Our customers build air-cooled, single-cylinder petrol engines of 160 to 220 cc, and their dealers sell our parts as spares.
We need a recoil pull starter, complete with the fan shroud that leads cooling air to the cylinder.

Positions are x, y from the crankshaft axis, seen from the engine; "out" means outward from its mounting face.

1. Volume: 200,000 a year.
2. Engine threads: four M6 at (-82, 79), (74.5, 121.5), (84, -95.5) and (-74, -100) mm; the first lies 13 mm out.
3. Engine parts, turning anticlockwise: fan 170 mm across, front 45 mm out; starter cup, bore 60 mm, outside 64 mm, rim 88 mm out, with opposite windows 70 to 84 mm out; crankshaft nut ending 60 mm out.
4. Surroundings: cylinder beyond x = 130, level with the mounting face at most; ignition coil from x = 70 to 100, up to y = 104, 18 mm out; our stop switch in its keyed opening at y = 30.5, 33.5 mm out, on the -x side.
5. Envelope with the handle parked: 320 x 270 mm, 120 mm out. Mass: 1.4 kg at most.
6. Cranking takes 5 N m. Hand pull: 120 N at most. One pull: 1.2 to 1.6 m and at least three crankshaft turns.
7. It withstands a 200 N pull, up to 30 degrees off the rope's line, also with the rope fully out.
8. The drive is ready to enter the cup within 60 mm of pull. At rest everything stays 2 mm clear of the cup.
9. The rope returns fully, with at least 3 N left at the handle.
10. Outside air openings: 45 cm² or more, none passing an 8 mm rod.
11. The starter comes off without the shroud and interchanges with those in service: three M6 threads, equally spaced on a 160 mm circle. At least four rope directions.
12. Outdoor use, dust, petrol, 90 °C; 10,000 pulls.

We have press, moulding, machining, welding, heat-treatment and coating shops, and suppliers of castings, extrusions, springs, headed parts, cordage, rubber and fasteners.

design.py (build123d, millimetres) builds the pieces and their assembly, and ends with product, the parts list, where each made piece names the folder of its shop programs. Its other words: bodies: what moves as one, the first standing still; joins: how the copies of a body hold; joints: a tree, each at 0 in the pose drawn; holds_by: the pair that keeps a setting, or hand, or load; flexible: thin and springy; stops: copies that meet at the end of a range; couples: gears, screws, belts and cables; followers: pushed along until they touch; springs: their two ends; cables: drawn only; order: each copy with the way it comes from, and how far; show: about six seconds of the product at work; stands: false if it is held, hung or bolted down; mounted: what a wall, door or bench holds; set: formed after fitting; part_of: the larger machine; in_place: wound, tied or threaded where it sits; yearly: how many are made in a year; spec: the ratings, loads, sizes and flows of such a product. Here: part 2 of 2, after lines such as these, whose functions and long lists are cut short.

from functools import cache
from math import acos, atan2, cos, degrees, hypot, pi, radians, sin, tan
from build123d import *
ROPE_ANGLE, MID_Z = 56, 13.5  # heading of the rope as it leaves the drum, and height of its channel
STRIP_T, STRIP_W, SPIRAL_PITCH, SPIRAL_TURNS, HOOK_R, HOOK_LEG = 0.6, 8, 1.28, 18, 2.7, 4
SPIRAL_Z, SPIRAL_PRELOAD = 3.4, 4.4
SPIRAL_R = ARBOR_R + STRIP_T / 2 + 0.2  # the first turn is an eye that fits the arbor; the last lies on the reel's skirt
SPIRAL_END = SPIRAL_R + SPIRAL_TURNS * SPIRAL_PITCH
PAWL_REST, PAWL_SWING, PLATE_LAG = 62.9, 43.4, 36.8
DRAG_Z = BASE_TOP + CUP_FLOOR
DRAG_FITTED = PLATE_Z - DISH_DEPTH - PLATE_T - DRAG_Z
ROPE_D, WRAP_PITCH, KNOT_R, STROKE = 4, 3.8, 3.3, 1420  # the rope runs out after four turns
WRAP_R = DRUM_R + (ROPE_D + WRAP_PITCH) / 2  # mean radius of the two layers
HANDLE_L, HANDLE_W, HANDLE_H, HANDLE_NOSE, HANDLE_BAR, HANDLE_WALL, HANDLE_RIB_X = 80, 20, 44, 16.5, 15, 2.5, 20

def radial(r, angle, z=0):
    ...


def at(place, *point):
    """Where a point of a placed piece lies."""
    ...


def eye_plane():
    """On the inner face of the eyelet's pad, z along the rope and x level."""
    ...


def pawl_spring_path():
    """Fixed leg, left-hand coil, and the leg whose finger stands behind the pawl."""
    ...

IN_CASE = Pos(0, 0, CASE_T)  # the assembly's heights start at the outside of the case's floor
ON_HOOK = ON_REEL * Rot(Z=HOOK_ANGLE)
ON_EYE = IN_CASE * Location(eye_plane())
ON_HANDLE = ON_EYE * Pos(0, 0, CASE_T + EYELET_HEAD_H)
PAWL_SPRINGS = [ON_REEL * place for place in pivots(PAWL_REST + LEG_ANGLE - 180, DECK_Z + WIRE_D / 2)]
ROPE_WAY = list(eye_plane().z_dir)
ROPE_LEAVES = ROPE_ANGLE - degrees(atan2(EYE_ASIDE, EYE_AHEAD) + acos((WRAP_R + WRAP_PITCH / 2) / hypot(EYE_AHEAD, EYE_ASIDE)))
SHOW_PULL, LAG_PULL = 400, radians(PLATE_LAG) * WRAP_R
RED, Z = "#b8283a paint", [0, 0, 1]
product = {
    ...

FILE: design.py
    "springs": [
        {"copy": "Spiral spring-1", "from": ["frame", at(ON_HOOK, SPIRAL_R - HOOK_R, -HOOK_R, SPIRAL_Z + STRIP_W / 2)],
         "to": ["reel", at(ON_HOOK, SPIRAL_END + HOOK_R, HOOK_R, SPIRAL_Z + STRIP_W / 2)]},
        {"copy": "Friction spring-1", "from": ["frame", at(IN_CASE, 0, 0, DRAG_Z)], "to": ["plate", at(IN_CASE, 0, 0, DRAG_Z + DRAG_FITTED)]},
        *[{"copy": f"Pawl spring-{n}", "from": ["reel", at(place, pawl_spring_path() @ 0)], "to": [f"pawl {n}", at(place, pawl_spring_path() @ 1)]}
          for n, place in enumerate(PAWL_SPRINGS, 1)],
    ],
    # the free end of the same rope
    "cables": [{"d": ROPE_D, "finish": "white fabric", "through": [
        ["frame", at(IN_CASE, radial(WRAP_R + WRAP_PITCH / 2, ROPE_LEAVES, MID_Z + WRAP_PITCH / 2)), list(radial(1, ROPE_LEAVES + 90))],
        ["frame", at(ON_EYE, 0, 0, -1), ROPE_WAY],
        ["handle", at(ON_HANDLE, 0, 0, HANDLE_WALL + ROPE_D), ROPE_WAY],
        *[["handle", at(ON_HANDLE, radial(KNOT_R, a, HANDLE_WALL + ROPE_D / 2 + a / 120)), list(eye_plane().from_local_coords(radial(1, a + 90)) - eye_plane().origin)]
          for a in range(0, 541, 90)],  # the knot in the handle
        ["handle", at(ON_HANDLE, 0, 0, HANDLE_WALL + 6 * ROPE_D), ROPE_WAY]]}],
    "order": [
        {"put": ["Starter case-1"]},
        {"group": "post", "steps": [{"put": ["Post base-1"]}, {"put": ["Centre post-1"], "from": Z, "travel": 15}]},
        {"put": ["@post"], "from": Z, "travel": 40},
        {"put": ["Rope eyelet-1"], "from": ROPE_WAY, "travel": 12},  # after welding and coating
        {"group": "reel", "steps": [
            {"put": ["Reel-1"]},
            {"put": ["Spiral spring-1"], "from": [0, 0, -1], "travel": 15},  # oiled, and pushed out of its keeper ring; it holds by pressing on the skirt
            {"put": ["Cover ring-1"], "from": [0, 0, -1], "travel": 15},  # and staked, behind a guard
            {"put": ["Rope-1"], "in_place": "wound"}]},
        # post, arbor and base are greased; the reel is turned until the spring's eye drops over the arbor and hooks the tab
        {"put": ["@reel"], "from": Z, "travel": 40},
        {"put": ["Pawl spring-1", "Pawl spring-2"], "from": Z, "travel": 20},
        {"put": ["Pawl-1", "Pawl-2"], "from": Z, "travel": 20},  # pivots, rails and top edges greased
        {"put": ["Friction spring-1"], "from": Z, "travel": 20},  # its cup is filled with lithium grease
        {"put": ["Friction plate-1"], "from": Z, "travel": 15},  # greased on both faces of its dish and on the tracks; turned until it sinks in
        {"put": ["Centre screw-1"], "from": Z, "travel": 30},
        {"put": ["Handle-1"], "from": ROPE_WAY, "travel": 20},  # the reel is preloaded, and the rope threaded and knotted
        {"group": "shroud", "steps": [{"put": ["Fan shroud-1"]}, {"put": ["Weld nut-1", "Weld nut-2", "Weld nut-3"], "from": Z, "travel": 80}]},
        {"put": ["@shroud"], "from": Z, "travel": 20},
        {"put": ["Flange bolt-1", "Flange bolt-2", "Flange bolt-3"], "from": [0, 0, -1], "travel": 60},
    ],
    "show": [  # the plate stays behind while the pawls swing out, and again while they fold in
        {"move": {"pull": LAG_PULL, "plate": -PLATE_LAG}, "seconds": 1.2},
        {"move": {"pull": SHOW_PULL}, "seconds": 1.6},
        {"move": {"pull": SHOW_PULL - LAG_PULL, "plate": 0}, "seconds": 1.2},
        {"move": {"pull": 0}, "seconds": 2},
    ],
}
